We want an electric linear actuator with its drive electronics built in. We'd sell it to machine builders who make motion platforms, force-feedback rigs and small handling machines, and are tired of air cylinders. They need to steer the force as well as the position. The rod must feel smooth when pushed by hand and go free when the power is off. Ratings are 425 N peak for a few seconds from cold, 100 N all day when bolted to a metal plate, 2.5 m/s, and up to 5 kg on the rod, upright or level. They need at least 160 mm of stroke, with the peak force all along it. If the control fails at full speed with the full load, the rod mustn't shoot out of the front.

It has to fit a space 85 mm wide, 105 mm high and 450 mm long with the rod drawn in, not counting the cable, and weigh under 4.5 kg. It mounts on T-nuts for one-inch aluminium framing, in two rows 25.4 mm apart. The load screws into a 1/2-20 UNF female thread in the rod's end. Supply is 24 V DC through an XT60 plug, and control is RS422 through an RJ45 plug. Machines get washed down, so the body with its electronics should be IP68. The outer plugs stay in the customer's cabinet.

Plan on 1,000 a year. It's a premium product, so smoothness and life come before the last bit of cost. We're a small drives maker with a machine shop: we can't wind coils, we have two people on assembly, and we can pay for a few simple tools but nothing elaborate.

---

## What the ratings ask

- **Holding upright:** the shaft comes to about 1.5 kg. (5 + 1.5) × 9.81 = 64 N, inside the lasting force.
- **Runaway:** ½ × 6.5 kg × 2.5² = 20 J must be stopped at the front end of the stroke.
- **Level, fully out:** 49 N hangs 201 mm ahead of the front bushing.
- **Feel:** no gear friction, no cogging, no tight rod seal.

## Choosing what makes the force

| Choice | Taken | Set aside, and why |
|---|---|---|
| Drive | magnet shaft sliding through coils | Ball screw, 20 mm lead: 7,500 rpm at 2.5 m/s, and a rod seal that is felt in the hand. Belt on a 30 mm pulley: 6.4 N·m peak, and the belt's stretch and friction stand between the motor and the hand. |
| Stator | ironless | Iron gives more force per watt, but tugs at the magnets as they pass. |
| Moving part | magnets | Moving coils would flex their power leads on every stroke. |
| Driver's place | above the winding | In line, its 154 mm board lengthens body and shaft alike: 418 + 154 = 572 mm, over 450. |
| Sealing | resin-filled stator, open bore | Keeping the bore dry needs wiping seals, which are felt in the hand. |

## Coils that suit 24 V

The shaft has a pole every 25 mm: a 20 mm magnet and 5 mm of steel, like poles facing. Twenty-four coils at 6.25 mm pitch form four phases of six. Each coil has 52 turns of 2.65 × 0.27 mm wire, so a phase holds 35 m and about 0.86 ohm.

With an estimated 0.24 T at the winding, four phases give 2 × 0.24 × 35 = 17 N per ampere:

- **Peak:** 25 A gives about 425 N and needs 25 × 0.86 = 21.5 V. Warm copper needs more than 24 V, so the peak holds only from cold.
- **Lasting:** 6 A gives 102 N. At 12.9 N per root watt, 100 N costs 60 W in cold copper, and 60 × 1.39 = 83 W at the 120 °C where the controller trips.
- **Speed:** the back voltage is 8.5 V per m/s. At 2.5 m/s, 2.75 V remains, or about 54 N.

## Getting the heat out

The coils are 44.2 mm across in a 45 mm bore, which leaves 0.4 mm of resin. The bore opens into the board chamber above and two resin channels below, so about half the winding's surface faces metal: 83 × 0.0004 / (0.6 × 0.010) = 6 K. Film thermistors reach the inner turns of one coil in each phase. The driver's bridges pass their heat through the board and 2.7 mm of conductive paste to the roof.

The housing is an aluminium extrusion with 11 fins a side and the two T-slots in its base. In steel it would weigh about 1.8 kg more and break the mass limit.

## A shaft that runs wet

Two dry-running polymer bushings, 25 mm long with centres 157 mm apart, guide a 24.95 mm shaft with 0.05 mm clearance. With the shaft's own weight, the level load puts 131 N on the front one: 131 / (25 × 25) = 0.21 MPa. The tube sees 49 × 201 / 424 = 23 MPa.

One tube runs from tip to tip, so the bushings meet no seam. Threaded plugs close its ends; the tube is bonded to them and crimped into their flutes. A liner with 0.375 mm of air round the shaft keeps resin out of the bore.

## Stopping a runaway

An 18 mm polyurethane buffer, backed by a collar on the rear end, meets the rear ring at the end of the outward stroke. The estimate is that 20 J would press one of 9 mm to half its length with 14 kN. The 1/2-20 collar screw would then carry 14,000 / 103 = 136 MPa and the plain tube 14,000 / 73.4 = 191 MPa, close to the yield of soft 304. With the buffer twice as long, 20 J give at most 14,000 / √2 = 9,900 N, or 135 MPa in the tube.

## What each piece is made from

| Piece | Material | Process | What that asks of it |
|---|---|---|---|
| Housing | aluminium 6063-T6 | extruded, sawn, milled, tapped | one section; only the ends machined |
| End caps | PBT-GF30 | moulded, bored, tapped | even walls, 1° draft, one shape for both ends |
| Retainer rings | PA6-GF30 | moulded | straight pull |
| Gaskets, coil spacers | foam, PET | die-cut | flat outlines |
| Fill plug | ASA | printed | flat face on the bed |
| Liner | phenolic laminate | sawn, bored | no metal, so no eddy drag of its own |
| Shaft tube | stainless 304 | sawn, turned, ground, crimped | stock left for grinding |
| Shaft ends | stainless 303 | turned, milled | two chuckings |
| Pole pieces, stack nut | steel 11SMnPb30 | turned, faces ground | length errors add up along the stack |
| Collar | aluminium 6061-T6 | turned | two chuckings |
| Buffer | TPU | sawn from tube | plain slice |
| Boards | FR4 | etched, assembled | four copper layers |

At 1,000 a year the housings use about 156 m of extrusion, which spares milling 22 fins on each. Coils, magnets, bushings, gland, headers and screws are bought.

## One cable, two boards

Two 6 mm² power cores and a four-pair data cable leave through one M20 gland, each sealed in its own hole. The outer plugs go on afterwards. Each bridge feeds its phase through a soldered header with four pins each way: 4 × 6.3 = 25 A. Six bus capacitors bear 27.6 A of ripple against 21 A at peak. Surge arrays protect the data pairs, since the potted board can't be mended.

## Building it, and opening it again

1. The coil board places every coil by its pins, which saves a stacking jig. The liner goes through while they still float; then they are soldered.
2. The driver is soldered on top, and this core slides into the housing. Paste, caps and gland follow.
3. Resin is poured through the front port, with a mandrel holding hubs and liner in line. The plug closes the port.
4. Bushings and rings go in, then the shaft, buffer and collar.

Once the rear collar and buffer are off and the shaft is drawn out to the front, two screws free a ring, and its pressed-in bushing can be pulled. The stator can't be repaired.

## Check against the brief

- **425 N along 160 mm: not shown.** The estimated 0.24 T gives 2 × 0.24 × 35 × 25 = 420 N, just short of 425 N; the field must be measured, and the new coils sized by it. The length suffices: with thirteen magnets, all coils face magnets over 330 − 150 = 180 mm, and 179 mm of that lies within the stroke. Twelve would give 155 mm, 5 mm short. Over the innermost 20 mm of the stroke the force falls, to an estimated 375 N with the tip flush.
- **100 N lasting: to be tested.** In free air I expect 80 N.
- **2.5 m/s: to be tested with a light load, missed with 5 kg.** Upright, the 54 N left at that speed is less than the 64 N of weight. Level, the run-up takes about 140 mm and braking at the full 425 N another 20 / 425 = 47 mm. These 187 mm fit the stroke of 199.6 mm, but not the 178.6 mm that a front stop leaves. The coils need fewer turns of thicker wire, and bridges and headers for the higher current; the turns, the wire and that current must still be worked out.
- **5 kg, upright or level: met** for the strength of bushings and tube: 0.21 MPa where such polymers bear tens, and 23 MPa where soft 304 yields at about 205. At up to 0.21 × 2.5 = 0.5 MPa·m/s, the bushings' heat must be checked against their maker's limit; the bushings' wear is to be tested. Holding it upright takes 64 N for as long as it hangs, which waits on the test of the lasting force. A load centred 100 mm beyond the tip still gives only 49 × 301 / 424 = 35 MPa in the tube.
- **Stroke: met,** 199.6 mm. The crimp flutes enter the front bushing near the inward end; 182.1 mm is clear of them. With the tip flush, only 7.5 mm of round shaft lies in the front bushing.
- **Free without power: met. Smooth: to be tested.** Nothing cogs, but the bushings rub and the moving field drags a little in the aluminium housing. Polyamide swells in water, so the 0.05 mm clearance must be checked wet too. An upright load sinks unless the machine has a brake. For upright use the manual demands that brake, or a counterbalance in the machine, which leaves the rod free.
- **Runaway: to be tested,** including the plastic ring and cap behind the buffer. Coils with fewer turns let a failed driver push the shaft past 2.5 m/s, so both buffers must be checked at the speed it then reaches. Nothing but the controller stops the shaft inward. The front end needs a collar and buffer too, with the load thread left free; how that collar is held against the buffer's push must still be worked out. The stroke is then 199.6 − 21 = 178.6 mm.
- **Space: met,** 76 × 93.1 × 418 mm in 85 × 105 × 450 mm. A front collar with the rear one's 5 mm floor makes it 418 + 5 = 423 mm long.
- **Mass: met as drawn.** I aimed at 3.5 kg; the pieces add up to about 4.1 kg. Each further metre of lead adds 2 × 6 × 8.9 = 107 g of copper alone, so its length must be checked against the 0.4 kg left, which the front stop shares.
- **T-nuts, load thread, 24 V and plug types: met,** with T-slots 25.4 mm apart, 14.5 mm of 1/2-20 UNF thread, 21.5 V needed at the peak, and XT60 and RJ45 plugs.
- **Steering force and position by RS422: not shown.** Each phase has a shunt, and four Hall sensors read the magnets; the accuracy they give must be worked out and tested.
- **Plugs in the cabinet: missed** unless it stands close by. The lead is only about 0.4 m long, so a cabinet further off needs extension leads and a dry box for the joint. The lead must be made to reach it, at 0.27 V a metre at 46 A; the buyer has to say how far.
- **IP68: to be tested,** at a depth and for a time still to be agreed with the buyer.
- **Cost: not costed.** The main tools are one extrusion die, two moulds, the cutting dies, the crimping jaws and the potting mandrel. These and the parts must be priced, and a trial build timed to see whether two people can assemble 1,000 a year.

The model that follows doesn't yet have the new coils with their bridges and headers, the front collar and buffer, or the longer lead. All of them hold up its release.

design.py (build123d, millimetres) builds the pieces and their assembly, and ends with product, the parts list, where each made piece names the folder of its shop programs. Its other words: bodies: what moves as one, the first standing still; joins: how the copies of a body hold; joints: a tree, each at 0 in the pose drawn; flexible: thin and springy; stops: copies that meet at the end of a range; cables: drawn only; order: each copy with the way it comes from, and how far; show: about six seconds of the product at work; set: formed after fitting; comes_out: pulls right out; in_place: wound, tied or threaded where it sits; yearly: how many are made in a year; spec: the ratings, loads, sizes and flows of such a product; drives: what moves each axis; tools: tool points with their payload. Part 1 of 2:

FILE: design.py
"""Tubular linear motor with its driver built in: 24 V, 425 N peak, 25 mm magnet shaft."""

import functools
import math

from build123d import *


# Round pieces and the housing are built along z, with y up from the shaft's axis.
AXIS_H = 34.5  # shaft axis above the base
PORT_UP = 42.8  # cable and filling ports above the shaft axis
DRAFT = 1.0
LEAD_IN = 0.5
EDGE_BREAK = 0.3

# Housing: a finned extrusion
BODY_L, BODY_W, BODY_H, BODY_CHAMFER = 156, 76, 93, 10
FINS, FIN_PITCH, FIN_T, FIN_R = 11, 5.85, 2.2, 0.7
FIN_DEPTHS = [10.9] * 8 + [9.4] * 4  # grooves from the base up
TSLOT_PITCH = 25.4  # the T-slots take nuts for 1 inch (10 series) framing
TSLOT_MOUTH, TSLOT_LIP, TSLOT_W, TSLOT_WALL_H, TSLOT_H = 6.5, 2.2, 14.8, 4, 8.2
BORE_D, NECK_W, NECK_TOP, CHAMBER_W, ROOF_T = 45, 41.2, 31, 52, 2.6
CHANNEL_D, CHANNEL_AT = 11, 23.5  # resin channels beside the bore
PILOT_D, PILOT_SEAT_L = 48, 3  # milled seats for the caps
SLOT_W, SLOT_PLAY = 55.6, 0.4  # slots for the driver board
SCREW_SQUARE = 50
SCREW_D, SCREW_L, SCREW_PITCH, SCREW_THREAD_L, SCREW_HOLE_L = 4, 10, 0.7, 10, 13
SCREW_FLANGE_D, SCREW_FLANGE_T = 9.4, 0.8  # ISO 7380-2: at 0.6 N m it presses the cap with 15 MPa

# End cap, from the housing's face outward
CAP_T = 11
CAP_ROWS = [  # depth; half widths below and above the step; heights of crown, shoulder, knee and base; crease x and height; foot x; bulge of the corners
    (0, 38, 38, 93, 83, 10, 0.3, 28, 93, 28, 0),
    (2.5, 36.5, 36, 92.7, 82.9, 9.6, 0.4, 28.2, 92.5, 27.6, 0.3),
    (5, 35.1, 33.9, 92.2, 82.7, 9.1, 0.5, 28.5, 91.3, 27.2, 0.6),
    (7.5, 33.6, 31.9, 91.5, 82.3, 8.5, 0.6, 28.6, 89.3, 26.8, 1),
    (9.5, 32.4, 30.2, 90.8, 81.5, 8, 0.8, 28.5, 86.7, 26.4, 1.3),
    (10.6, 31.7, 29.3, 90.2, 80.3, 7.6, 1.1, 28.1, 84.4, 26, 1.4),
    (CAP_T, 31.1, 28.5, 89.7, 79.5, 7.4, 1.6, 27.6, 82.8, 25.6, 1.4),
]
CAP_STEP = (61.5, 67.5)  # heights between which the side steps in
NOTCH = [(6.2, -1), (4.4, 3.6), (9.6, 9.3), (16.6, 9.3), (22.4, 3.2), (21.2, -1)]  # way in for the T-nuts: x, height
NOTCH_R = 3.5
WELL_D = 10  # screw wells
WELL_FLOOR, WELL_HOLE_D, DRAIN_D, DRAIN_AT, DRAIN_H = 2.5, 4.5, 5, 6, 4.5  # each well drains into a fin groove
CAP_PLATE, CAP_WALL, CAP_RIB = 3, 2.7, 2
RIB_ANGLES, PILOT_PLAY = (25, 155, 205, 335), 0.12
PORT_D, PORT_PITCH = 20, 1.5  # M20 x 1.5 gland thread
PORT_SEAT_D = 23
PORT_SEAT_L, PORT_BOSS_FROM = 0.95, 4  # the seat squeezes the gland's O-ring by a fifth
GATE_W, GATE_H, GATE_L, GATE_PROUD = 4, 2.4, 2, 0.1  # the gate's stub on the crown
HUB_BORE, SEAT_H = 26, 1.2  # bored H7 for the bushing
SOCKET_D, SOCKET_L = 27.4, 4  # the hub's socket for the liner
INSERT_D, INSERT_L, INSERT_HOLE_L = 3.5, 5, 9

# Cap gasket: a band of closed-cell foam round the housing's opening. Its edge lies open along the roof and the upper corners.
GASKET_W, GASKET_T, GASKET_SEAT, GASKET_ROOM = 3.2, 1.5, 1, 0.3  # the cap's rebate squeezes it by a third
GASKET_EARS_UP = 49  # above this it runs out to the housing's corners

# Bushing and its retainer ring
BUSH_ID, BUSH_OD, BUSH_L, FLANGE_D, FLANGE_T = 25, HUB_BORE + 0.05, 25, 35, 1  # the bore as pressed in, the outside as sold
RING_D, RING_T, RING_BORE, RING_EDGE_R = 54, 3.7, 32.6, 0.8
RING_SCREW_SPAN, RING_WELL_D = 42.5, 5
RING_FLOOR, RING_HOLE_D, RING_SCREW_L = 1.2, 2.9, 6
RING_PLAY = 0.3

# Fill plug
PLUG_D, PLUG_T, HATCH_D, HATCH_PITCH, HATCH_W, HATCH_DEPTH, HATCH_ANGLE = 22.6, 1.2, 20.5, 1.2, 1, 0.1, 12
PLUG_STEM_D, PLUG_STEM_L = 18.2, 5

# Winding: four phases of six coils in series; a coil is two pancakes of 26 turns of flat wire, so both its ends lie outside
VOLTS, PEAK_AMPS, PHASE_OHMS, PEAK_FORCE = 24, 46, 0.86, 425
PHASES, COILS, POLE_PITCH = 4, 24, 25
COIL_OD, COIL_ID, COIL_W = 44.2, 27.4, 5.75
SPACER_T, SPACER_INSET = 0.25, 0.2  # a film on each coil's face; the board sets the pitch, so 0.25 stays free to the next coil
STACK_PLAY = 0.5  # at each end of the coil stack and the liner, and under the driver on the stacking headers
LEAD_D, LEAD_X, LEAD_HOLE_D, LEAD_SHOULDER_D = 1, 5.5, 1.3, 1.7  # pointed pins, whose bare shoulders stand on the board within their own pads
LINER_OD, LINER_ID = 27.2, 25.7
LINER_SEAT_D, LINER_SEAT_L, LINER_MOUTH = 26.1, 14, 0.2  # bored for the bushings' tails
NTC_W, NTC_T, NTC_FROM, NTC_PITCH, NTC_LEAD_W, NTC_HOLE_D = 4, 0.3, 15.5, 2.5, 0.4, 0.7  # a film thermistor reaches the inner turns of one coil of each phase
NTC_POCKET_W, NTC_POCKET_T = 5, 0.35  # left open for it between a coil's two pancakes
COIL_PITCH = POLE_PITCH / PHASES
STACK_L = (COILS - 1) * COIL_PITCH + COIL_W + 2 * SPACER_T
COIL_PLACES = [(k - (COILS - 1) / 2) * COIL_PITCH for k in range(COILS)]
SPACER_PLACES = [y - (COIL_W + SPACER_T) / 2 for y in COIL_PLACES] + [(STACK_L - SPACER_T) / 2]
NTC_FIRST = COILS // 2 + 3
NTC_PLACES = COIL_PLACES[NTC_FIRST:][:PHASES]

# Boards: x across and y along the motor. The driver hangs parts down, so its x runs the other way.
BOARD_T, BOARD_R, TAIL = 1.6, 1, 1.2
COIL_BOARD_W, COIL_BOARD_L, COIL_BOARD_UP = 40, 150, 25
DRIVER_W, DRIVER_L, BOARD_GAP = 55, 154, 25
PINS, SENSE_PINS, PIN_PITCH, PIN_W, PIN_HOLE_D = 8, 10, 2.54, 0.64, 1  # 0.1 inch stacking headers, soldered in both boards
STACKER_X, BRIDGE_FIRST, BRIDGE_PITCH, SENSE_Y = 18, -63, 23.5, 31
BRIDGE_PLACES = [BRIDGE_FIRST + k * BRIDGE_PITCH for k in range(PHASES)]
STACKERS = [(-STACKER_X, y, PINS) for y in BRIDGE_PLACES] + [(STACKER_X, SENSE_Y, SENSE_PINS)]
PLUS_AT, MINUS_AT, INLET_HOLE_D, INLET_PAD_D = (1.6, 25), (-5.6, 25), 3.6, 5.6  # the red and the black core are soldered into the driver
DATA_AT, DATA_PINS, DATA_PITCH, DATA_HOLE_D = (16.5, 32), 8, 2, 0.8  # the data lead's board-in plug
DATA_PLUG_W, DATA_PLUG_H, DATA_PLUG_L, DATA_PLUG_BACK = 17.8, 4.8, 7.6, 1.3
DATA_PAIRS, TVS_BACK = 3, 4  # a TVS array for each pair, so far behind the plug's pins
BULKS, BULK_X, BULK_PITCH, BULK_D, BULK_H = 6, -19.3, 15, 10.6, 13  # bus capacitors beside the bridges
CHOKE_PLACES, CHOKE_W, CHOKE_H = [(-17.5, 53.8), (-17.5, 66.8)], 4.6, 4  # the 12 V and 5 V converters' chokes
LOW_PARTS_H, SENSORS_W, SENSORS_H = 2.8, 8, 1.6
FILLER_W, FILLER_L, FILLER_R = 28, 92, 8  # paste between the bridges and the roof, laid by a long nozzle once the core is in
DRIVER_UP = COIL_BOARD_UP + BOARD_T + BOARD_GAP  # the driver's parts side above the shaft axis
LEAD_FROM = COIL_OD / 2 - 2
LEAD_L = COIL_BOARD_UP + BOARD_T + TAIL - LEAD_FROM
ROOF_UP = BODY_H - AXIS_H - ROOF_T
FILLER_T = ROOF_UP - DRIVER_UP - BOARD_T
BRIDGES_Y = sum(BRIDGE_PLACES) / PHASES
BULK_PLACES = [BRIDGES_Y + (k - (BULKS - 1) / 2) * BULK_PITCH for k in range(BULKS)]

# Shaft: one tube from tip to tip, crimped at each end into the flutes of a threaded plug
SHAFT_D, TIP_OUT = 24.95, 183.5  # TIP_OUT: the working end ahead of the body's middle
SHAFT_L = 406  # the rear end lies in the collar
SHAFT_TURN = 11
TIP_TAPER, TIP_TAPER_L = 15, 1  # lead-in for the bushings
TUBE_STOCK_D, TUBE_ID = 25.4, 23
FLUTES, FLUTE_L, FLAT_AF, RUNOUT_R = 8, 14, 23.2, 8
GROOVE_D, GROOVE_DEPTH, GROOVE_POINT_L = 4, 0.7, 5
CRIMP_WALL, END_D, END_GROOVE_D, END_GROOVE_L = 0.9, 22.8, 6, 15
RECESS_W, RECESS_R, RECESS_L = 15.5, 2.5, 2.5
EYE_D, EYE_PITCH, EYE_DRILL_D = 12.7, 25.4 / 20, 11.5  # 1/2-20 UNF load thread
EYE_THREAD_L, EYE_HOLE_L = 17, 22
ROD_D, ROD_PITCH, ROD_GRIP, ROD_THREAD_L, ROD_HOLE_L = 4, 0.7, 6, 7.5, 9.5
MAGNETS, MAGNET_D, MAGNET_BORE, MAGNET_L = 13, 22.7, 4.2, 20
NUT_PIN_D, NUT_PIN_SPAN = 2.5, 15
POLE_L = POLE_PITCH - MAGNET_L
CORE_L = MAGNETS * POLE_PITCH + POLE_L
END_L = (SHAFT_L - CORE_L) / 2
ROD_L = round(CORE_L + 2 * ROD_GRIP)
END_AF, CRIMP_L = FLAT_AF - 2 * CRIMP_WALL, FLUTE_L + GROOVE_POINT_L
GROOVE_AT = FLAT_AF / 2 - GROOVE_DEPTH + GROOVE_D / 2
DRILL_POINT = 140

# End stop: a collar bolted over the shaft's rear end, with a buffer ahead of it.
COLLAR_D, COLLAR_CHAMFER = 38, 0.5
COLLAR_CUP, COLLAR_BORE, COLLAR_FLOOR, COLLAR_BOSS_D, COLLAR_HOLE_D = 3, 24.9, 5, 30, 13.5
COLLAR_SCREW_L = 0.75 * 25.4
BUFFER_L = 18
BUFFER_BORE = 24.4  # stretched over the flutes and the round shaft ahead of them

# Gland and cable
GLAND_L, GLAND_AF, GLAND_CORNER_D, GLAND_NUT_D, GLAND_BORE = 32, 22, 24.6, 22, 12
GLAND_HEX_L, GLAND_NUT_FROM, GLAND_GRIP = 8.4, 14, (18.5, 24.5)
GLAND_THREAD_L, ORING_CORD = 7, 1.2
SEAL_D, SEAL_FROM, SEAL_L, SEAL_SQUEEZE, BUNDLE_R = 14, 19, 10, 0.5, 3  # the gland's three-hole seal
SHRINK_D, SLEEVE_D, SLEEVE_T = 16.4, 15, 0.6
SHRINK_L, SHRINK_NECK_L, SHRINK_FLARE_L = 89, 8, 22
POWER_WIRE_D, DATA_WIRE_D, INLET_BEND_R = 4.2, 4.5, 13
CABLE_WAY = [(1, 165, 80), (1, 205, 79.5), (-2, 232, 78.5), (-15, 257, 77.5), (-49, 286, 75)]
CABLE_TAIL = [(-88, 299, 61), (-122, 295, 37), (-144, 275, 15), (-150, 245, 8.5)]
TAIL_L, TAIL_SPREAD = 60, 13
XT60_W, XT60_H, XT60_L, XT60_NOSE, XT60_WALL, XT60_PITCH = 15.6, 8.2, 16.4, 7.5, 0.9, 7.2  # XT60 supply plug
RJ45_W, RJ45_H, RJ45_L, BOOT_L = 11.7, 8, 21.5, 16  # RJ45 (8P8C) plug

FACE_OUT = BODY_L / 2 + CAP_T
RING_OUT = FACE_OUT + RING_T
PILOT_L = (BODY_L - STACK_L) / 2 - STACK_PLAY
LINER_L = BODY_L + 2 * (SOCKET_L - PILOT_L - STACK_PLAY)
STROKE_OUT = SHAFT_L - TIP_OUT - COLLAR_CUP - BUFFER_L - RING_OUT  # until the buffer meets the rear ring
STROKE_IN = TIP_OUT - RING_OUT  # until the tip is flush with the front ring

UP = (Align.CENTER, Align.CENTER, Align.MIN)
DOWN = (Align.CENTER, Align.CENTER, Align.MAX)
FRONT = Location((0, 0, AXIS_H), (90, 0, 0))
REAR = FRONT * Rot(0, 180, 0)
CAP_PLACES = [end * Pos(0, 0, BODY_L / 2) for end in (FRONT, REAR)]
COIL_BOARD = Pos(0, 0, AXIS_H + COIL_BOARD_UP)
DRIVER = Pos(0, 0, AXIS_H + DRIVER_UP + BOARD_T) * Rot(0, 180, 0)
GAP_FILLER = DRIVER * Pos(0, BRIDGES_Y, -FILLER_T)
SHAFT = FRONT * Rot(0, 0, -SHAFT_TURN) * Pos(0, 0, TIP_OUT - SHAFT_L / 2)
TUBE_ENDS = [Rot(0, turn, 0) * Pos(0, 0, SHAFT_L / 2) for turn in (0, 180)]
SCREW_PLACES = [(x * SCREW_SQUARE / 2, y * SCREW_SQUARE / 2) for x in (-1, 1) for y in (-1, 1)]
RING_SCREW_PLACES = [(0, y * RING_SCREW_SPAN / 2) for y in (-1, 1)]


def row(count, pitch):
    return [(k - (count - 1) / 2) * pitch for k in range(count)]


def lean(length):
    """What a moulded face gains by its draft."""
    return length * math.tan(math.radians(DRAFT))


def turned(*outline):
    """A half section from (radius, z) corners, to be revolved about z."""
    with BuildSketch(Plane.XZ) as half:
        with BuildLine():
            Polyline(*outline, close=True)
        make_face()
    return half.sketch


def tapped_hole(d, drill_d, thread_l, hole_l, mouth=EDGE_BREAK):
    """A blind tapped hole down from z = 0, with its countersink and the drill's point."""
    point = drill_d / 2 / math.tan(math.radians(DRILL_POINT / 2))
    with BuildPart() as hole:
        revolve(turned((0, 0), (d / 2 + mouth, 0), (d / 2, -mouth), (d / 2, -thread_l), (drill_d / 2, -thread_l), (drill_d / 2, -hole_l), (0, -hole_l - point)), Axis.Z)
    return hole.part


# ---------------------------------------------------------------- housing


@functools.cache
def cavity_section():
    """The room in the extrusion: the coil bore, and the chamber for the boards above it."""
    with BuildSketch() as room:
        with BuildLine():
            Polyline((0, 0), (NECK_W / 2, 0), (NECK_W / 2, NECK_TOP), (CHAMBER_W / 2, NECK_TOP), (CHAMBER_W / 2, ROOF_UP), (0, ROOF_UP))
            mirror(about=Plane.YZ)
        make_face()
        fillet(room.vertices().filter_by(lambda v: abs(v.Y - NECK_TOP) < 0.01), 2.5)
        fillet(room.vertices().filter_by(lambda v: v.Y > ROOF_UP - 0.01 and abs(v.X) > 1), 1)
        Circle(BORE_D / 2)
        with PolarLocations(CHANNEL_AT, 2, 225, 180):
            Circle(CHANNEL_D / 2)
        with Locations((0, DRIVER_UP + BOARD_T / 2)):
            RectangleRounded(SLOT_W, BOARD_T + 2 * SLOT_PLAY, 0.4)
    return room.sketch


@functools.cache
def housing_section():
    middle, slope = BODY_H / 2 - AXIS_H, TSLOT_H - TSLOT_WALL_H
    with BuildSketch() as tslot:
        with BuildLine():
            Polyline((0, -1), (TSLOT_MOUTH / 2, -1), (TSLOT_MOUTH / 2, TSLOT_LIP), (TSLOT_W / 2, TSLOT_LIP), (TSLOT_W / 2, TSLOT_WALL_H), (TSLOT_W / 2 - slope, TSLOT_H), (0, TSLOT_H))
            mirror(about=Plane.YZ)
        make_face()
        fillet(tslot.vertices().filter_by(lambda v: v.Y > 0 and abs(v.X) > 1), 0.5)
    with BuildSketch() as section:
        with Locations((0, middle)):
            Rectangle(BODY_W, BODY_H)
        chamfer(section.vertices(), BODY_CHAMFER)
        fillet(section.vertices(), 1)
        for y, depth in zip(row(FINS + 1, FIN_PITCH), FIN_DEPTHS):
            with Locations((0, middle + y)), GridLocations(BODY_W, 0, 2, 1):
                SlotOverall(2 * depth, FIN_PITCH - FIN_T, mode=Mode.SUBTRACT)
        fillet(section.vertices().filter_by(lambda v: abs(v.X) > BODY_W / 2 - 0.01 and abs(v.Y - middle) < (FINS + 1) * FIN_PITCH / 2), FIN_R)
        with Locations(*[(x, -AXIS_H) for x in row(2, TSLOT_PITCH)]):
            add(tslot.sketch, mode=Mode.SUBTRACT)
        add(cavity_section(), mode=Mode.SUBTRACT)
    return section.sketch


def make_housing():
    hole = tapped_hole(SCREW_D, SCREW_D - SCREW_PITCH, SCREW_THREAD_L, SCREW_HOLE_L)
    with BuildPart() as housing:
        extrude(housing_section(), BODY_L / 2, both=True)
        with Locations(Pos(0, 0, BODY_L / 2), Rot(0, 180, 0) * Pos(0, 0, BODY_L / 2)):
            Cylinder(PILOT_D / 2, PILOT_SEAT_L, align=DOWN, mode=Mode.SUBTRACT)
            Cone(PILOT_D / 2 - LEAD_IN, PILOT_D / 2 + LEAD_IN, 2 * LEAD_IN, align=DOWN, mode=Mode.SUBTRACT)
            with Locations(*SCREW_PLACES):
                add(hole, mode=Mode.SUBTRACT)
    return housing.part


# ---------------------------------------------------------------- end cap


def cap_outline(depth, low, high, crown, shoulder, knee, base, crease_x, crease, foot_x, bulge):
    """The cap's outline at one depth: base, cut corner, side, step, side, cut corner and crowned top."""
    def at(x, height):
        return Vector(x, height - AXIS_H, depth)

    def corner(a, b, swell):
        return Edge.make_spline([a, (a + b) / 2 + (b - a).cross(Vector(0, 0, 1)).normalized() * swell, b], parameters=[0, 1, 2])

    right = [
        corner(at(foot_x, base), at(low, knee), bulge),
        Edge.make_line(at(low, knee), at(low, CAP_STEP[0])),
        Edge.make_bezier(at(low, CAP_STEP[0]), at(low, sum(CAP_STEP) / 2), at(high, sum(CAP_STEP) / 2), at(high, CAP_STEP[1])),
        Edge.make_line(at(high, CAP_STEP[1]), at(high, shoulder)),
        corner(at(high, shoulder), at(crease_x, crease), bulge / 6),
    ]
    top = Edge.make_spline([at(crease_x * u, crown - (crown - crease) * u**4) for u in row(9, -0.25)], parameters=list(range(9)))
    return Wire([Edge.make_line(at(-foot_x, base), at(foot_x, base)), *right, top, *[edge.mirror(Plane.YZ) for edge in reversed(right)]])


@functools.cache
def cap_skin():
    """The cap's outer body, with the seat for the bushing's flange and the gate's stub."""
    with BuildPart() as skin:
        loft([Face(cap_outline(*sizes)) for sizes in CAP_ROWS])
        with Locations((0, 0, CAP_T - 1)):
            Cylinder(FLANGE_D / 2, SEAT_H + 1, align=UP)
        with Locations((0, BODY_H - AXIS_H + GATE_PROUD, 0)):
            Box(GATE_W, GATE_L, GATE_H, align=(Align.CENTER, Align.MAX, Align.MIN))
    return skin.part


@functools.cache
def cap_webs():
    """Hub and ribs. They reach into the housing and centre the cap in its seat; the hub carries the bushing and the liner."""
    top = CAP_T - CAP_PLATE
    with BuildSketch(Plane.XY.offset(top + 0.5)) as plan:
        for angle in RIB_ANGLES:
            Rectangle(PILOT_D, CAP_RIB + 2 * lean(top), angle, align=(Align.MIN, Align.CENTER))
        Circle(PILOT_D / 2 - PILOT_PLAY + lean(top + 0.5), mode=Mode.INTERSECT)
        Circle(SOCKET_D / 2 + CAP_WALL + lean(top))
    with BuildPart() as webs:
        extrude(plan.sketch, -(top + 0.5 + PILOT_L), taper=DRAFT)
        revolve(turned((PILOT_D / 2 - 1.5 * LEAD_IN, -PILOT_L), (PILOT_D / 2, -PILOT_L), (PILOT_D / 2, 1.5 * LEAD_IN - PILOT_L)), Axis.Z, mode=Mode.SUBTRACT)
    return webs.part


@functools.cache
def cap_mouth():
    """The outline of the cap's hollow, just inside the housing's opening."""
    well = SCREW_SQUARE / 2 + WELL_D / 2 + CAP_WALL
    neck = SCREW_SQUARE - well
    with BuildSketch() as plan:
        with BuildLine():
            Polyline((0, 0), (neck, 0), (neck, well - 3), (neck + 3, well), (CHAMBER_W / 2, well), (CHAMBER_W / 2, ROOF_UP - EDGE_BREAK), (0, ROOF_UP - EDGE_BREAK))
            mirror(about=Plane.YZ)
        make_face()
        Circle(PILOT_D / 2 - EDGE_BREAK)
        with PolarLocations(CHANNEL_AT, 2, 225, 180):
            Circle(CHANNEL_D / 2 - EDGE_BREAK)
    return plan.sketch


@functools.cache
def cap_room():
    """The hollow that faces the housing's cavity and fills with resin."""
    deep = CAP_T - CAP_PLATE
    with BuildSketch(Plane.XY.offset(deep)) as bosses:
        with Locations(*RING_SCREW_PLACES):
            Circle(INSERT_D + lean(deep))
        Rectangle(CAP_RIB + 2 * lean(deep), RING_SCREW_SPAN)
    with BuildPart() as room:
        extrude(cap_mouth(), deep, taper=DRAFT)
        split(bisect_by=Plane((0, ROOF_UP - EDGE_BREAK, 2), z_dir=(0, -1, -0.6)))
        with Locations((0, PORT_UP, PORT_BOSS_FROM)):
            Cone(PORT_D / 2 + CAP_WALL, PORT_D / 2 + CAP_WALL + lean(deep), deep, align=UP, mode=Mode.SUBTRACT)
        extrude(bosses.sketch, -deep - 1, taper=DRAFT, mode=Mode.SUBTRACT)
        add(cap_webs(), mode=Mode.SUBTRACT)
    return room.part


@functools.cache
def cap_pockets():
    """Dry hollows that keep the walls even: behind both flanks, behind the wells, and in the foot."""
    deep, inner = CAP_T - CAP_PLATE, PILOT_D / 2 + GASKET_W
    outer, well = BODY_W / 2 - CAP_WALL - 0.4, SCREW_SQUARE / 2 - WELL_D / 2 - CAP_WALL
    with BuildSketch() as flank:
        with BuildLine():
            wall = RadiusArc((math.sqrt(inner**2 - well**2), well), (math.sqrt(inner**2 - (well - 4) ** 2), 4 - well), inner)
            Polyline(wall @ 1, (inner, -well), (outer, -well), (outer, well), wall @ 0)
        make_face()
    with BuildSketch() as shoulder:
        side = CHAMBER_W / 2 + GASKET_W - EDGE_BREAK
        with Locations((side, NECK_TOP)):
            Rectangle(outer - side, GASKET_EARS_UP - NECK_TOP, align=Align.MIN)
    with BuildSketch() as foot:
        with Locations((0, (CAP_WALL - AXIS_H - inner) / 2)):
            Rectangle(5, AXIS_H - CAP_WALL - inner)
    with BuildPart() as upper:
        extrude(shoulder.sketch, deep - 3, taper=DRAFT)
        split(bisect_by=Plane((outer - 0.3, 0, 0), z_dir=(-1, 0, -0.8)))
    with BuildPart() as pockets:
        extrude(flank.sketch, deep, taper=DRAFT)
        split(bisect_by=Plane((outer + 0.2, 0, 0), z_dir=(-1, 0, -0.6)))
        add(upper.part)
        with Locations(*[(x + DRAIN_AT, y) for x, y in SCREW_PLACES if x > 0]):
            Cone(DRAIN_D / 2, DRAIN_D / 2 - lean(DRAIN_H), DRAIN_H, align=UP)
        mirror(about=Plane.YZ)
        extrude(foot.sketch, deep, taper=DRAFT)
    return pockets.part


@functools.cache
def cap_openings(port_d=PORT_D, port_taper=0):
    """All that opens to the outer face: notches, screw wells, insert holes and the port."""
    deep = CAP_T - WELL_FLOOR
    with BuildSketch(Plane.XY.offset(CAP_T)) as notches:
        with BuildLine():
            Polyline(*[(x, height - AXIS_H) for x, height in NOTCH], close=True)
        make_face()
        fillet(notches.vertices().filter_by(lambda v: v.Y > -AXIS_H), NOTCH_R)
        mirror(about=Plane.YZ)
    with BuildPart() as openings:
        extrude(notches.sketch, -CAP_T, taper=DRAFT)
        with Locations(*[(x, y, CAP_T) for x, y in SCREW_PLACES]):
            Cone(WELL_D / 2 - lean(deep), WELL_D / 2, deep, align=DOWN)
            Cylinder(WELL_HOLE_D / 2, CAP_T, align=DOWN)
        with Locations(*[(x, y, CAP_T) for x, y in RING_SCREW_PLACES]):
            Cylinder(INSERT_D / 2, INSERT_HOLE_L, align=DOWN)
        with Locations((0, PORT_UP, CAP_T)):
            Cylinder(PORT_SEAT_D / 2, PORT_SEAT_L, align=DOWN)
        with BuildSketch(Plane.XY.offset(CAP_T)):
            with Locations((0, PORT_UP)):
                Circle(port_d / 2)
        extrude(amount=PORT_BOSS_FROM - CAP_T, taper=port_taper)
    return openings.part


def cap_bore(inner_d=HUB_BORE, outer_d=HUB_BORE, lead_in=LEAD_IN):
    """The liner's socket and the bushing's seat, each with its lead-in."""
    socket, floor, top = SOCKET_D / 2, SOCKET_L - PILOT_L, CAP_T + SEAT_H
    mouth = [(outer_d / 2, top - lead_in), (outer_d / 2 + lead_in, top)] if lead_in else [(outer_d / 2, top)]
    with BuildPart() as bore:
        revolve(turned((0, -PILOT_L), (socket + LEAD_IN, -PILOT_L), (socket + lean(SOCKET_L), LEAD_IN - PILOT_L), (socket, floor), (inner_d / 2, floor), *mouth, (0, top)), Axis.Z)
    return bore.part


def gasket_outline(room=0):
    """The gasket's outer edge, or with room its rebate's: round the bore, the channels, the neck and the chamber, and out to the upper corners."""
    band = GASKET_W - EDGE_BREAK + room
    neck, side, top = NECK_W / 2 + band, CHAMBER_W / 2 + band, ROOF_UP + band
    corner = BODY_W / 2 - BODY_CHAMFER + BODY_H - AXIS_H + 2 * room  # x + y along the housing's chamfer
    with BuildSketch() as outline:
        with BuildLine():
            Polyline((0, 0), (neck, 0), (neck, NECK_TOP - band), (side, NECK_TOP - band), (side, GASKET_EARS_UP - room), (corner - GASKET_EARS_UP - 2, GASKET_EARS_UP - room),
                     (corner - GASKET_EARS_UP - 2, GASKET_EARS_UP + 2), (corner - top, top), (0, top))
            mirror(about=Plane.YZ)
        make_face()
        Circle(PILOT_D / 2 + GASKET_W + room)
        with PolarLocations(CHANNEL_AT, 2, 225, 180):
            Circle(CHANNEL_D / 2 + band)
    return outline.sketch


@functools.cache
def cap_rebate():
    """The gasket's seat. Outside it the cap stands hard on the housing."""
    with BuildPart() as rebate:
        extrude(gasket_outline(GASKET_ROOM), GASKET_SEAT)
        extrude(gasket_bore(), GASKET_SEAT, mode=Mode.SUBTRACT)
    return rebate.part


def make_end_cap():
    with BuildPart() as cap:
        add(cap_skin())
        add(cap_webs())
        add(cap_room(), mode=Mode.SUBTRACT)
        add(cap_pockets(), mode=Mode.SUBTRACT)
        add(cap_rebate(), mode=Mode.SUBTRACT)
        add(cap_openings(), mode=Mode.SUBTRACT)
        add(cap_bore(), mode=Mode.SUBTRACT)
    return cap.part


@functools.cache
def gasket_bore():
    """The gasket's inner edge: it slips over the cap's ribs."""
    with BuildSketch() as bore:
        add(cap_mouth())
        Circle(PILOT_D / 2)
    return bore.sketch


def gasket_section():
    with BuildSketch() as band:
        add(gasket_outline())
        add(gasket_bore(), mode=Mode.SUBTRACT)
        with Locations(*SCREW_PLACES):
            Circle(WELL_HOLE_D / 2, mode=Mode.SUBTRACT)
    return band.sketch


def make_cap_gasket():
    with BuildPart() as gasket:
        extrude(gasket_section(), GASKET_T)
    return gasket.part


def ring_recess():
    """The step that centres the ring on the cap's seat and bears on the bushing's flange."""
    deep, seat = SEAT_H + FLANGE_T, (FLANGE_D + RING_PLAY) / 2
    with BuildPart() as recess:
        revolve(turned((0, 0), (seat + EDGE_BREAK, 0), (seat, EDGE_BREAK), (seat, deep), (0, deep)), Axis.Z)
    return recess.part


def make_retainer_ring():
    with BuildPart() as ring:
        Cone(RING_D / 2, RING_D / 2 - lean(RING_T), RING_T, align=UP)
        fillet(ring.edges().group_by(Axis.Z)[-1], RING_EDGE_R)
        Hole(RING_BORE / 2)
        add(ring_recess(), mode=Mode.SUBTRACT)
        with Locations(*[(x, y, RING_T) for x, y in RING_SCREW_PLACES]):
            CounterBoreHole(RING_HOLE_D / 2, RING_WELL_D / 2, RING_T - RING_FLOOR)
    return ring.part


def make_fill_plug():
    with BuildPart() as hatch:
        with BuildSketch(Plane.XZ.rotated((0, 0, HATCH_ANGLE))):
            with Locations(*[(x, PLUG_T) for x in row(int(HATCH_D / HATCH_PITCH), HATCH_PITCH)]):
                Polygon((-HATCH_W / 2, 0), (0, -HATCH_DEPTH), (HATCH_W / 2, 0), align=None)
        extrude(amount=PLUG_D / 2, both=True)
        Cylinder(HATCH_D / 2, PLUG_T, align=UP, mode=Mode.INTERSECT)
    with BuildPart() as plug:
        Cylinder(PLUG_D / 2, PLUG_T, align=UP)
        Cylinder(PLUG_STEM_D / 2, PLUG_STEM_L, align=DOWN)
        chamfer(plug.edges().group_by(Axis.Z)[0], LEAD_IN)
        add(hatch.part, mode=Mode.SUBTRACT)
    return plug.part


def make_bushing():
    tail, nose = FLANGE_T - BUSH_L, EDGE_BREAK / 2
    with BuildPart() as bushing:
        revolve(turned((BUSH_ID / 2, tail + FLANGE_T), (BUSH_ID / 2 + nose, tail), (BUSH_OD / 2 - nose, tail), (BUSH_OD / 2, tail + FLANGE_T), (BUSH_OD / 2, 0), (FLANGE_D / 2, 0),
                       (FLANGE_D / 2, FLANGE_T), (BUSH_ID / 2 + EDGE_BREAK, FLANGE_T), (BUSH_ID / 2, FLANGE_T - EDGE_BREAK)), Axis.Z)
    return bushing.part


# ---------------------------------------------------------------- winding


def annulus(outer, inner, length, align=Align.CENTER):
    with BuildPart() as ring:
        Cylinder(outer / 2, length, align=(Align.CENTER, Align.CENTER, align))
        Hole(inner / 2)
    return ring.part


def make_liner():
    with BuildPart() as liner:
        add(annulus(LINER_OD, LINER_ID, LINER_L))
        with Locations(Pos(0, 0, LINER_L / 2), Rot(0, 180, 0) * Pos(0, 0, LINER_L / 2)):
            Cylinder(LINER_SEAT_D / 2, LINER_SEAT_L, align=DOWN, mode=Mode.SUBTRACT)
        chamfer(liner.edges().filter_by(GeomType.CIRCLE).filter_by(lambda e: abs(e.center().Z) > LINER_L / 2 - 0.01).group_by(SortBy.RADIUS)[0], LINER_MOUTH)
    return liner.part


def make_coil_spacer():
    return annulus(COIL_OD - 2 * SPACER_INSET, COIL_ID + 2 * SPACER_INSET, SPACER_T)


def make_coil():
    pin, shoulder, seat = LEAD_D / 2, LEAD_SHOULDER_D / 2, COIL_BOARD_UP - LEAD_FROM
    with BuildPart() as lead:
        revolve(turned((0, 0), (shoulder, 0), (shoulder, seat), (pin, seat), (pin, LEAD_L - LEAD_D), (pin - EDGE_BREAK, LEAD_L), (0, LEAD_L)), Axis.Z)
    with BuildPart() as coil:
        add(annulus(COIL_OD, COIL_ID, COIL_W))
        with Locations((0, NTC_FROM - STACK_PLAY, 0)):
            Box(NTC_POCKET_W, COIL_OD / 2, NTC_POCKET_T, align=(Align.CENTER, Align.MIN, Align.CENTER), mode=Mode.SUBTRACT)
        with Locations(Pos(0, LEAD_FROM, 0) * Rot(-90, 0, 0)), GridLocations(2 * LEAD_X, 0, 2, 1):
            add(lead.part)
    return coil.part


def make_thermistor():
    """Its chip lies in the film's tip, at z = 0."""
    film = COIL_BOARD_UP - STACK_PLAY - NTC_FROM
    with BuildPart() as thermistor:
        Box(NTC_W, NTC_T, film, align=UP)
        fillet(thermistor.edges().filter_by(Axis.Y).group_by(Axis.Z)[0], NTC_W / 3)
        with Locations((0, 0, film)), GridLocations(NTC_PITCH, 0, 2, 1):
            Box(NTC_LEAD_W, NTC_T, STACK_PLAY + BOARD_T + TAIL, align=UP)
    return thermistor.part


# ---------------------------------------------------------------- boards and connectors


def make_coil_board():
    with BuildPart() as board:
        with BuildSketch():
            RectangleRounded(COIL_BOARD_W, COIL_BOARD_L, BOARD_R)
            with GridLocations(2 * LEAD_X, COIL_PITCH, 2, COILS):
                Circle(LEAD_HOLE_D / 2, mode=Mode.SUBTRACT)
            with Locations(*[(0, y) for y in NTC_PLACES]), GridLocations(NTC_PITCH, 0, 2, 1):
                Circle(NTC_HOLE_D / 2, mode=Mode.SUBTRACT)
            for x, y, pins in STACKERS:
                with Locations((x, y)), GridLocations(0, PIN_PITCH, 1, pins):
                    Circle(PIN_HOLE_D / 2, mode=Mode.SUBTRACT)
        extrude(amount=BOARD_T)
    return board.part


def make_driver_board():
    with BuildPart() as board:
        with BuildSketch():
            RectangleRounded(DRIVER_W, DRIVER_L, BOARD_R)
            for x, y, pins in STACKERS:
                with Locations((-x, y)), GridLocations(0, PIN_PITCH, 1, pins):
                    Circle(PIN_HOLE_D / 2, mode=Mode.SUBTRACT)
            with Locations(PLUS_AT, MINUS_AT):
                Circle(INLET_HOLE_D / 2, mode=Mode.SUBTRACT)
            with Locations(DATA_AT), GridLocations(DATA_PITCH, 0, DATA_PINS, 1):
                Circle(DATA_HOLE_D / 2, mode=Mode.SUBTRACT)
        extrude(amount=BOARD_T)
    return board.part


def make_gap_filler():
    with BuildPart() as filler:
        with BuildSketch():
            RectangleRounded(FILLER_W, FILLER_L, FILLER_R)
        extrude(amount=FILLER_T)
    return filler.part


def header(pins):
    """It stands on the coil board. The driver floats on its pins, and is soldered at the height of the housing's slots."""
    with BuildPart() as strip:
        with Locations((0, 0, 0), (0, 0, BOARD_GAP - STACK_PLAY - PIN_PITCH)):
            Box(PIN_PITCH, pins * PIN_PITCH, PIN_PITCH, align=UP)
        with Locations((0, 0, BOARD_GAP / 2)), GridLocations(0, PIN_PITCH, 1, pins):
            Box(PIN_W, PIN_W, BOARD_GAP + 2 * (BOARD_T + TAIL))
    return strip.part


def make_stacking_header():
    return header(PINS)


def make_sensor_header():
    return header(SENSE_PINS)


def xt60_outline(inset):
    """The XT60's keyed outline, standing on z = 0 and facing along y. The chamfered side, +x, is minus."""
    with BuildSketch(Plane.XZ) as outline:
        with Locations((0, XT60_H / 2)):
            Rectangle(XT60_W - 2 * inset, XT60_H - 2 * inset)
        chamfer(outline.vertices().group_by(Axis.X)[-1], 2.4 - 0.6 * inset)
    return outline.sketch


def make_supply_plug():
    with BuildPart() as plug:
        extrude(xt60_outline(0), XT60_L)
        extrude(xt60_outline(XT60_WALL).moved(Pos(0, -XT60_L, 0)), -XT60_NOSE, mode=Mode.SUBTRACT)
        with Locations(Pos(0, XT60_NOSE - XT60_L, XT60_H / 2) * Rot(90, 0, 0)), GridLocations(XT60_PITCH, 0, 2, 1):
            Cylinder(1.75, XT60_NOSE - 1, align=UP)
    return plug.part


def make_data_plug():
    """Crimped on the data lead; its tails are soldered into the driver, with the lead toward the gland."""
    with BuildPart() as plug:
        with Locations((0, DATA_PLUG_L / 2 - DATA_PLUG_BACK, 0)):
            Box(DATA_PLUG_W, DATA_PLUG_L, DATA_PLUG_H, align=UP)
        with GridLocations(DATA_PITCH, 0, DATA_PINS, 1):
            Box(0.5, 0.5, BOARD_T + TAIL, align=DOWN)
    return plug.part


def make_rj45_plug():
    with BuildPart() as plug:
        with BuildSketch(Plane.XZ):
            with Locations((0, RJ45_H / 2)):
                Circle(DATA_WIRE_D / 2 + 1)
        with BuildSketch(Plane.XZ.offset(BOOT_L)):
            with Locations((0, RJ45_H / 2)):
                RectangleRounded(RJ45_W, RJ45_H, 1)
        loft()
        with Locations((0, -BOOT_L - RJ45_L / 2, 0)):
            Box(RJ45_W, RJ45_L, RJ45_H, align=UP)
        with BuildSketch(Plane.YZ):  # the latch
            nose = -BOOT_L - RJ45_L
            Polygon((nose + 1, RJ45_H), (nose + 4, RJ45_H), (nose + 16, RJ45_H + 3), (nose + 16, RJ45_H + 3.8), (nose + 1, RJ45_H + 0.6), align=None)
        extrude(amount=1.6, both=True)
    return plug.part


# ---------------------------------------------------------------- gland and cable


def make_gland():
    crests = [(PORT_D / 2 + 0.3 - 0.9 * (k % 2), GLAND_HEX_L + k * PORT_PITCH / 2) for k in range(1, 8)]
    with BuildPart() as hexagons:
        for start, end in ((1.2, GLAND_HEX_L), GLAND_GRIP):
            with BuildSketch(Plane.XY.offset(start)):
                RegularPolygon(GLAND_AF / 2, 6, major_radius=False, rotation=30)
                Circle(GLAND_CORNER_D / 2, mode=Mode.INTERSECT)
            extrude(amount=end - start)
    with BuildPart() as gland:
        revolve(turned((0, -GLAND_THREAD_L), (PORT_D / 2 - 1, -GLAND_THREAD_L), (PORT_D / 2, 1 - GLAND_THREAD_L), (PORT_D / 2, 0), (GLAND_CORNER_D / 2, 0), (GLAND_CORNER_D / 2, 1.2), (PORT_D / 2, 1.2),
                       (PORT_D / 2, GLAND_HEX_L), *crests, (crests[-1][0], GLAND_NUT_FROM), (GLAND_NUT_D / 2 - 0.05, GLAND_NUT_FROM), (GLAND_NUT_D / 2 - 0.05, GLAND_L), (0, GLAND_L)), Axis.Z)
        fillet(gland.edges().group_by(Axis.Z)[-1], 3.8)
        add(hexagons.part)
        Hole(GLAND_BORE / 2)
        with Locations((0, 0, SEAL_FROM + SEAL_L)):
            Cylinder(SEAL_D / 2, GLAND_L + GLAND_THREAD_L, align=DOWN, mode=Mode.SUBTRACT)
    return gland.part


def make_gland_seal():
    """The gland's nut closes it on each core by itself."""
    with BuildPart() as seal:
        Cylinder(SEAL_D / 2 + SEAL_SQUEEZE, SEAL_L, align=UP)
        Cylinder(GLAND_BORE / 2, GLAND_L - SEAL_FROM, align=UP)
        for d, place, *_ in CORES:
            with Locations(place):
                Hole(d / 2)
    return seal.part


def make_gland_oring():
    with BuildPart() as ring:
        Torus((PORT_D + ORING_CORD) / 2, ORING_CORD / 2)
    return ring.part


@functools.cache
def cable_path():
    """The bundle's middle, from the gland's nose to the end of the sleeve."""
    return Edge.make_spline([Vector(p) for p in ((0, FACE_OUT + GLAND_L, AXIS_H + PORT_UP), *CABLE_WAY, *CABLE_TAIL)], [Vector(0, 1, 0), Vector(0, -1, 0)])


def across_cable(run):
    """The plane across the bundle, so far from the gland's nose; its x is level."""
    path = cable_path()
    if run <= 0:
        return Plane(path @ 0 + Vector(0, run, 0), (-1, 0, 0), (0, 1, 0))
    way = path % (run / path.length)
    return Plane(path @ (run / path.length), Vector(0, 0, 1).cross(way), way)


def hose(stations):
    """A smooth tube along the bundle through (run, outside, inside) stations."""
    with BuildPart() as tube:
        loft([Face(Wire.make_circle(outside / 2, across_cable(run))) for run, outside, _ in stations])
        loft([Face(Wire.make_circle(inside / 2, across_cable(run))) for run, _, inside in stations], mode=Mode.SUBTRACT)
    return tube.part


def make_heat_shrink():
    def outside(run):
        flare = min(max((run - SHRINK_NECK_L) / SHRINK_FLARE_L, 0), 1)
        return GLAND_BORE + (SHRINK_D - GLAND_BORE) * flare**2 * (3 - 2 * flare)

    runs = [k * SHRINK_L / 24 for k in range(25)]
    return hose([(run, outside(run), outside(run) - SHRINK_D + SLEEVE_D) for run in runs])


def make_sleeve():
    start = SHRINK_NECK_L + SHRINK_FLARE_L + 10
    with BuildPart() as sleeve:
        with BuildSketch(across_cable(start)):
            Circle(SLEEVE_D / 2)
            Circle(SLEEVE_D / 2 - SLEEVE_T, mode=Mode.SUBTRACT)
        sweep(path=cable_path().trim(start / cable_path().length, 1))
    return sleeve.part


DATA_PLUG = DRIVER * Pos(*DATA_AT, BOARD_T)
SUPPLY_PLUG = Pos(CABLE_TAIL[-1][0] - TAIL_SPREAD, CABLE_TAIL[-1][1] - TAIL_L, 0)
RJ45_PLUG = Pos(CABLE_TAIL[-1][0] + TAIL_SPREAD, CABLE_TAIL[-1][1] - TAIL_L, 0)
GLAND = CAP_PLACES[1] * Pos(0, PORT_UP, CAP_T)
ALONG = Vector(0, 1, 0)


def in_bundle(angle):
    return BUNDLE_R * math.cos(math.radians(angle)), BUNDLE_R * math.sin(math.radians(angle))


def from_inlet(at):
    """A power core's bend, down from its hole in the driver and toward the gland."""
    hole = (DRIVER * Pos(*at, BOARD_T)).position
    return Edge.make_tangent_arc(hole, (0, 0, -1), hole + Vector(0, INLET_BEND_R, -INLET_BEND_R))


def from_data_plug():
    mouth = (DATA_PLUG * Pos(0, DATA_PLUG_L - DATA_PLUG_BACK, DATA_PLUG_H / 2)).position
    return Edge.make_tangent_arc(mouth, ALONG, mouth + Vector(0, DATA_PLUG_L, -1))


CORES = [  # diameter, place in the bundle, start on the driver, end on the outer plug, colour
    (POWER_WIRE_D, in_bundle(90), from_inlet(PLUS_AT), SUPPLY_PLUG * Pos(-XT60_PITCH / 2, 0, XT60_H / 2), "red"),
    (POWER_WIRE_D, in_bundle(210), from_inlet(MINUS_AT), SUPPLY_PLUG * Pos(XT60_PITCH / 2, 0, XT60_H / 2), "black"),
    (DATA_WIRE_D, in_bundle(330), from_data_plug(), RJ45_PLUG * Pos(0, 0, RJ45_H / 2), "grey"),
]


def inner_lead(place, start):
    """A core's way from the driver to the gland's inner mouth, and on to the seal."""
    mouth, seal = (across_cable(run - GLAND_L).from_local_coords(place) for run in (-GLAND_THREAD_L, SEAL_FROM))
    return start, Edge.make_spline([start @ 1, mouth], [start % 1, ALONG]), Edge.make_line(mouth, seal)


def core_way(place, start, plug):
    lead, length = inner_lead(place, start), cable_path().length
    planes = [across_cable(k * length / 20) for k in range(21)]
    points = [(edge @ u, edge % u) for edge in lead for u in (0, 0.5)] + [(plane.from_local_coords(place), plane.z_dir) for plane in planes] + [(plug.position, -ALONG)]
    return [["stator", list(point), list(way)] for point, way in points]

# ---------------------------------------------------------------- potting


def make_potting():
    """Epoxy that fills the stator, and the gland up to its seal."""
    with BuildPart() as fill:
        extrude(cavity_section(), BODY_L / 2, both=True)
        with Locations(Pos(0, 0, BODY_L / 2), Rot(0, 180, 0) * Pos(0, 0, BODY_L / 2)):
            Cylinder(PILOT_D / 2, PILOT_SEAT_L, align=DOWN)
            add(cap_room())
            add(cap_webs(), mode=Mode.SUBTRACT)
        Cylinder(COIL_OD / 2, STACK_L, mode=Mode.SUBTRACT)
        Cylinder(LINER_OD / 2, LINER_L, mode=Mode.SUBTRACT)
    with BuildPart() as potting:
        add(fill.part.moved(FRONT))
        with Locations(GLAND * Pos(0, 0, SEAL_FROM)):
            Cylinder(SEAL_D / 2, SEAL_FROM + CAP_T, align=DOWN)
        with Locations(COIL_BOARD):
            Box(COIL_BOARD_W, COIL_BOARD_L, BOARD_T, align=UP, mode=Mode.SUBTRACT)
            with Locations((0, 0, BOARD_T)):
                Box(SENSORS_W, COIL_BOARD_L - 2 * COIL_PITCH, SENSORS_H, align=UP, mode=Mode.SUBTRACT)
            with Locations((0, 0, BOARD_T + TAIL)), GridLocations(2 * LEAD_X, COIL_PITCH, 2, COILS):
                Cylinder(LEAD_SHOULDER_D / 2, LEAD_L, align=DOWN, mode=Mode.SUBTRACT)
            with Locations(*[(0, y, 0) for y in NTC_PLACES]):
                Box(NTC_W, NTC_T, COIL_BOARD_UP - LEAD_FROM, align=DOWN, mode=Mode.SUBTRACT)
            for x, y, pins in STACKERS:
                with Locations((x, y, -TAIL)):
                    Box(PIN_PITCH, pins * PIN_PITCH, BOARD_GAP + 2 * (BOARD_T + TAIL), align=UP, mode=Mode.SUBTRACT)
        with Locations(GAP_FILLER):
            add(make_gap_filler(), mode=Mode.SUBTRACT)
        with Locations(DRIVER):
            Box(DRIVER_W, DRIVER_L, BOARD_T, align=UP, mode=Mode.SUBTRACT)
            with Locations((0, 0, BOARD_T)):
                Box(CHAMBER_W - 1, DRIVER_L - 2, LOW_PARTS_H, align=UP, mode=Mode.SUBTRACT)
                with Locations(*[(BULK_X, y) for y in BULK_PLACES]):
                    Box(BULK_D, BULK_D, BULK_H, align=UP, mode=Mode.SUBTRACT)
                with Locations(*CHOKE_PLACES):
                    Box(CHOKE_W, CHOKE_W, CHOKE_H, align=UP, mode=Mode.SUBTRACT)
        with Locations(DATA_PLUG * Pos(0, 0, -BOARD_T - TAIL)):
            Box(DATA_PLUG_W, DATA_HOLE_D, TAIL, align=UP, mode=Mode.SUBTRACT)
        with Locations(DATA_PLUG * Pos(0, DATA_PLUG_L / 2 - DATA_PLUG_BACK, 0)):
            Box(DATA_PLUG_W, DATA_PLUG_L, DATA_PLUG_H, align=UP, mode=Mode.SUBTRACT)
        for d, place, start, *_ in CORES:
            with BuildSketch(Plane(start @ 0, z_dir=start % 0)):
                Circle(d / 2)
            sweep(path=Wire(inner_lead(place, start)), mode=Mode.SUBTRACT)
    return potting.part


# ---------------------------------------------------------------- shaft


def flutes(across_flats, groove):
    """What eight flats take from an end at z = 0. Each runs out in an arc, and has a groove down its middle."""
    with BuildPart() as flute:
        with BuildSketch(Plane.XZ):
            with Locations((across_flats / 2 + RUNOUT_R, 0)):
                SlotCenterToCenter(2 * FLUTE_L, 2 * RUNOUT_R, 90)
        extrude(amount=SHAFT_D / 4, both=True)
        with Locations((GROOVE_AT, 0, 0)):
            add(groove)
    return [place * flute.part for place in PolarLocations(0, FLUTES, 180 / FLUTES)]


@functools.cache
def end_flutes():
    """Milled in the shaft end. The tube is pressed into them, and the round part behind can't pass."""
    with BuildPart() as groove:
        Cylinder(END_GROOVE_D / 2, END_GROOVE_L, align=DOWN)
        with Locations((0, 0, -END_GROOVE_L)):
            Sphere(END_GROOVE_D / 2)
    return flutes(END_AF, groove.part)


def crimp_flutes():
    """What the crimping jaws press into the tube."""
    with BuildPart() as groove:
        revolve(turned((0, 0), (GROOVE_D / 2, 0), (GROOVE_D / 2, -FLUTE_L), (0, -CRIMP_L)), Axis.Z)
    return flutes(FLAT_AF, groove.part)


def tube_body(closed=0):
    """The tube's outside, with its lead-ins. The crimping jaws close both ends by so much."""
    full, end, half = SHAFT_D / 2, SHAFT_D / 2 - closed, SHAFT_L / 2
    nose = [(end - TIP_TAPER_L * math.tan(math.radians(TIP_TAPER)), 0), (end, TIP_TAPER_L)] + ([(end, FLUTE_L), (full, CRIMP_L)] if closed else [])
    with BuildPart() as body:
        revolve(turned((0, -half), *[(r, z - half) for r, z in nose], *[(r, half - z) for r, z in reversed(nose)], (0, half)), Axis.Z)
    return body.part


def make_shaft_tube():
    """As crimped: closed all round on the shaft ends, and pressed into their flutes."""
    inside, outside, half = end_flutes(), crimp_flutes(), SHAFT_L / 2
    mouth = [(END_D / 2, 0), (END_D / 2, FLUTE_L), (TUBE_ID / 2, CRIMP_L)]
    with BuildPart() as bore:
        revolve(turned((0, -half), *[(r, z - half) for r, z in mouth], *[(r, half - z) for r, z in reversed(mouth)], (0, half)), Axis.Z)
        with Locations(*TUBE_ENDS):
            add(inside, mode=Mode.SUBTRACT)
    with BuildPart() as tube:
        add(tube_body((TUBE_ID - END_D) / 2))
        with Locations(*TUBE_ENDS):
            add(outside, mode=Mode.SUBTRACT)
        add(bore.part, mode=Mode.SUBTRACT)
    return tube.part


def make_shaft_end():
    eye = tapped_hole(EYE_D, EYE_DRILL_D, EYE_THREAD_L - RECESS_L, EYE_HOLE_L - RECESS_L, LEAD_IN)
    rod = tapped_hole(ROD_D, ROD_D - ROD_PITCH, ROD_THREAD_L, ROD_HOLE_L)
    fluting = end_flutes()
    with BuildPart() as end:
        revolve(turned((0, -END_L), (END_D / 2 - LEAD_IN, -END_L), (END_D / 2, 2 * LEAD_IN - END_L), (END_D / 2, -EDGE_BREAK), (END_D / 2 - EDGE_BREAK, 0), (0, 0)), Axis.Z)
        add(fluting, mode=Mode.SUBTRACT)
        with BuildSketch():
            RectangleRounded(RECESS_W, RECESS_W, RECESS_R, rotation=45)
        extrude(amount=-RECESS_L, mode=Mode.SUBTRACT)
        with Locations((0, 0, -RECESS_L)):
            add(eye, mode=Mode.SUBTRACT)
        with Locations(Pos(0, 0, -END_L) * Rot(180, 0, 0)):
            add(rod, mode=Mode.SUBTRACT)
    return end.part


def stack_ring(bore, length):
    with BuildPart() as ring:
        Cylinder(MAGNET_D / 2, length, align=UP)
        Hole(bore / 2)
        chamfer(ring.edges().filter_by(GeomType.CIRCLE).group_by(SortBy.RADIUS)[-1], EDGE_BREAK)
    return ring.part


def make_magnet():
    return stack_ring(MAGNET_BORE, MAGNET_L)


def make_pole_piece():
    return stack_ring(MAGNET_BORE, POLE_L)


def make_stack_nut():
    """It draws the stack tight, and is its last pole piece. A pin spanner turns it."""
    with BuildPart() as nut:
        add(stack_ring(ROD_D, POLE_L))
        with GridLocations(NUT_PIN_SPAN, 0, 2, 1):
            Hole(NUT_PIN_D / 2)
    return nut.part


def make_centre_rod():
    with BuildPart() as rod:
        Cylinder(ROD_D / 2, ROD_L, align=DOWN)
        chamfer(rod.edges().filter_by(GeomType.CIRCLE), LEAD_IN)
    return rod.part


def make_collar():
    """Its floor lies on the shaft's end at z = 0; the cup centres it and backs the buffer."""
    rim, boss, bore, edge = COLLAR_D / 2, COLLAR_BOSS_D / 2, COLLAR_BORE / 2, COLLAR_CHAMFER
    with BuildPart() as collar:
        revolve(turned((0, 0), (bore, 0), (bore, edge - COLLAR_CUP), (bore + edge, -COLLAR_CUP), (rim - edge, -COLLAR_CUP), (rim, edge - COLLAR_CUP), (rim, 0), (rim - edge, edge),
                       (boss, edge), (boss, COLLAR_FLOOR - edge), (boss - edge, COLLAR_FLOOR), (0, COLLAR_FLOOR)), Axis.Z)
        Hole(COLLAR_HOLE_D / 2)
    return collar.part


def make_buffer():
    return annulus(COLLAR_D, BUFFER_BORE, BUFFER_L, Align.MAX)


# ---------------------------------------------------------------- standard parts


def screw(d, length, head_d, head_h, key):
    """A button head socket screw."""
    with BuildPart() as part:
        Cylinder(head_d / 2, head_h, align=UP)
        fillet(part.edges().group_by(Axis.Z)[-1], 0.85 * head_h)
        Cylinder(d / 2, length, align=DOWN)
        chamfer(part.edges().group_by(Axis.Z)[0], 0.12 * d)
        with BuildSketch(Plane.XY.offset(head_h)):
            RegularPolygon(key / 2, 6, major_radius=False)
        extrude(amount=-0.6 * head_h, mode=Mode.SUBTRACT)
    return part.part


def make_cap_screw():
    with BuildPart() as flanged:
        add(screw(SCREW_D, SCREW_L, 7.6, 2.2, 2.5))
        Cylinder(SCREW_FLANGE_D / 2, SCREW_FLANGE_T, align=UP)
    return flanged.part


def make_ring_screw():
    return screw(2.5, RING_SCREW_L, 4.7, 1.4, 1.5)


def make_collar_screw():
    return screw(EYE_D, COLLAR_SCREW_L, 22.2, 6.7, 7.9)


def make_insert():
    return annulus(INSERT_D, 2.5, INSERT_L, Align.MAX)


SHAFT_ENDS = [SHAFT * end for end in TUBE_ENDS]
STACK = SHAFT * Rot(0, 180, 0) * Pos(0, 0, -CORE_L / 2)  # from the front shaft end toward the rear

if __name__ == "__main__":
    end_cap, cap_screw, ring, ring_screw, insert, bushing = make_end_cap(), make_cap_screw(), make_retainer_ring(), make_ring_screw(), make_insert(), make_bushing()
    gasket, coil, spacer, thermistor, stacking_header = make_cap_gasket(), make_coil(), make_coil_spacer(), make_thermistor(), make_stacking_header()
    shaft_end, magnet, pole_piece = make_shaft_end(), make_magnet(), make_pole_piece()
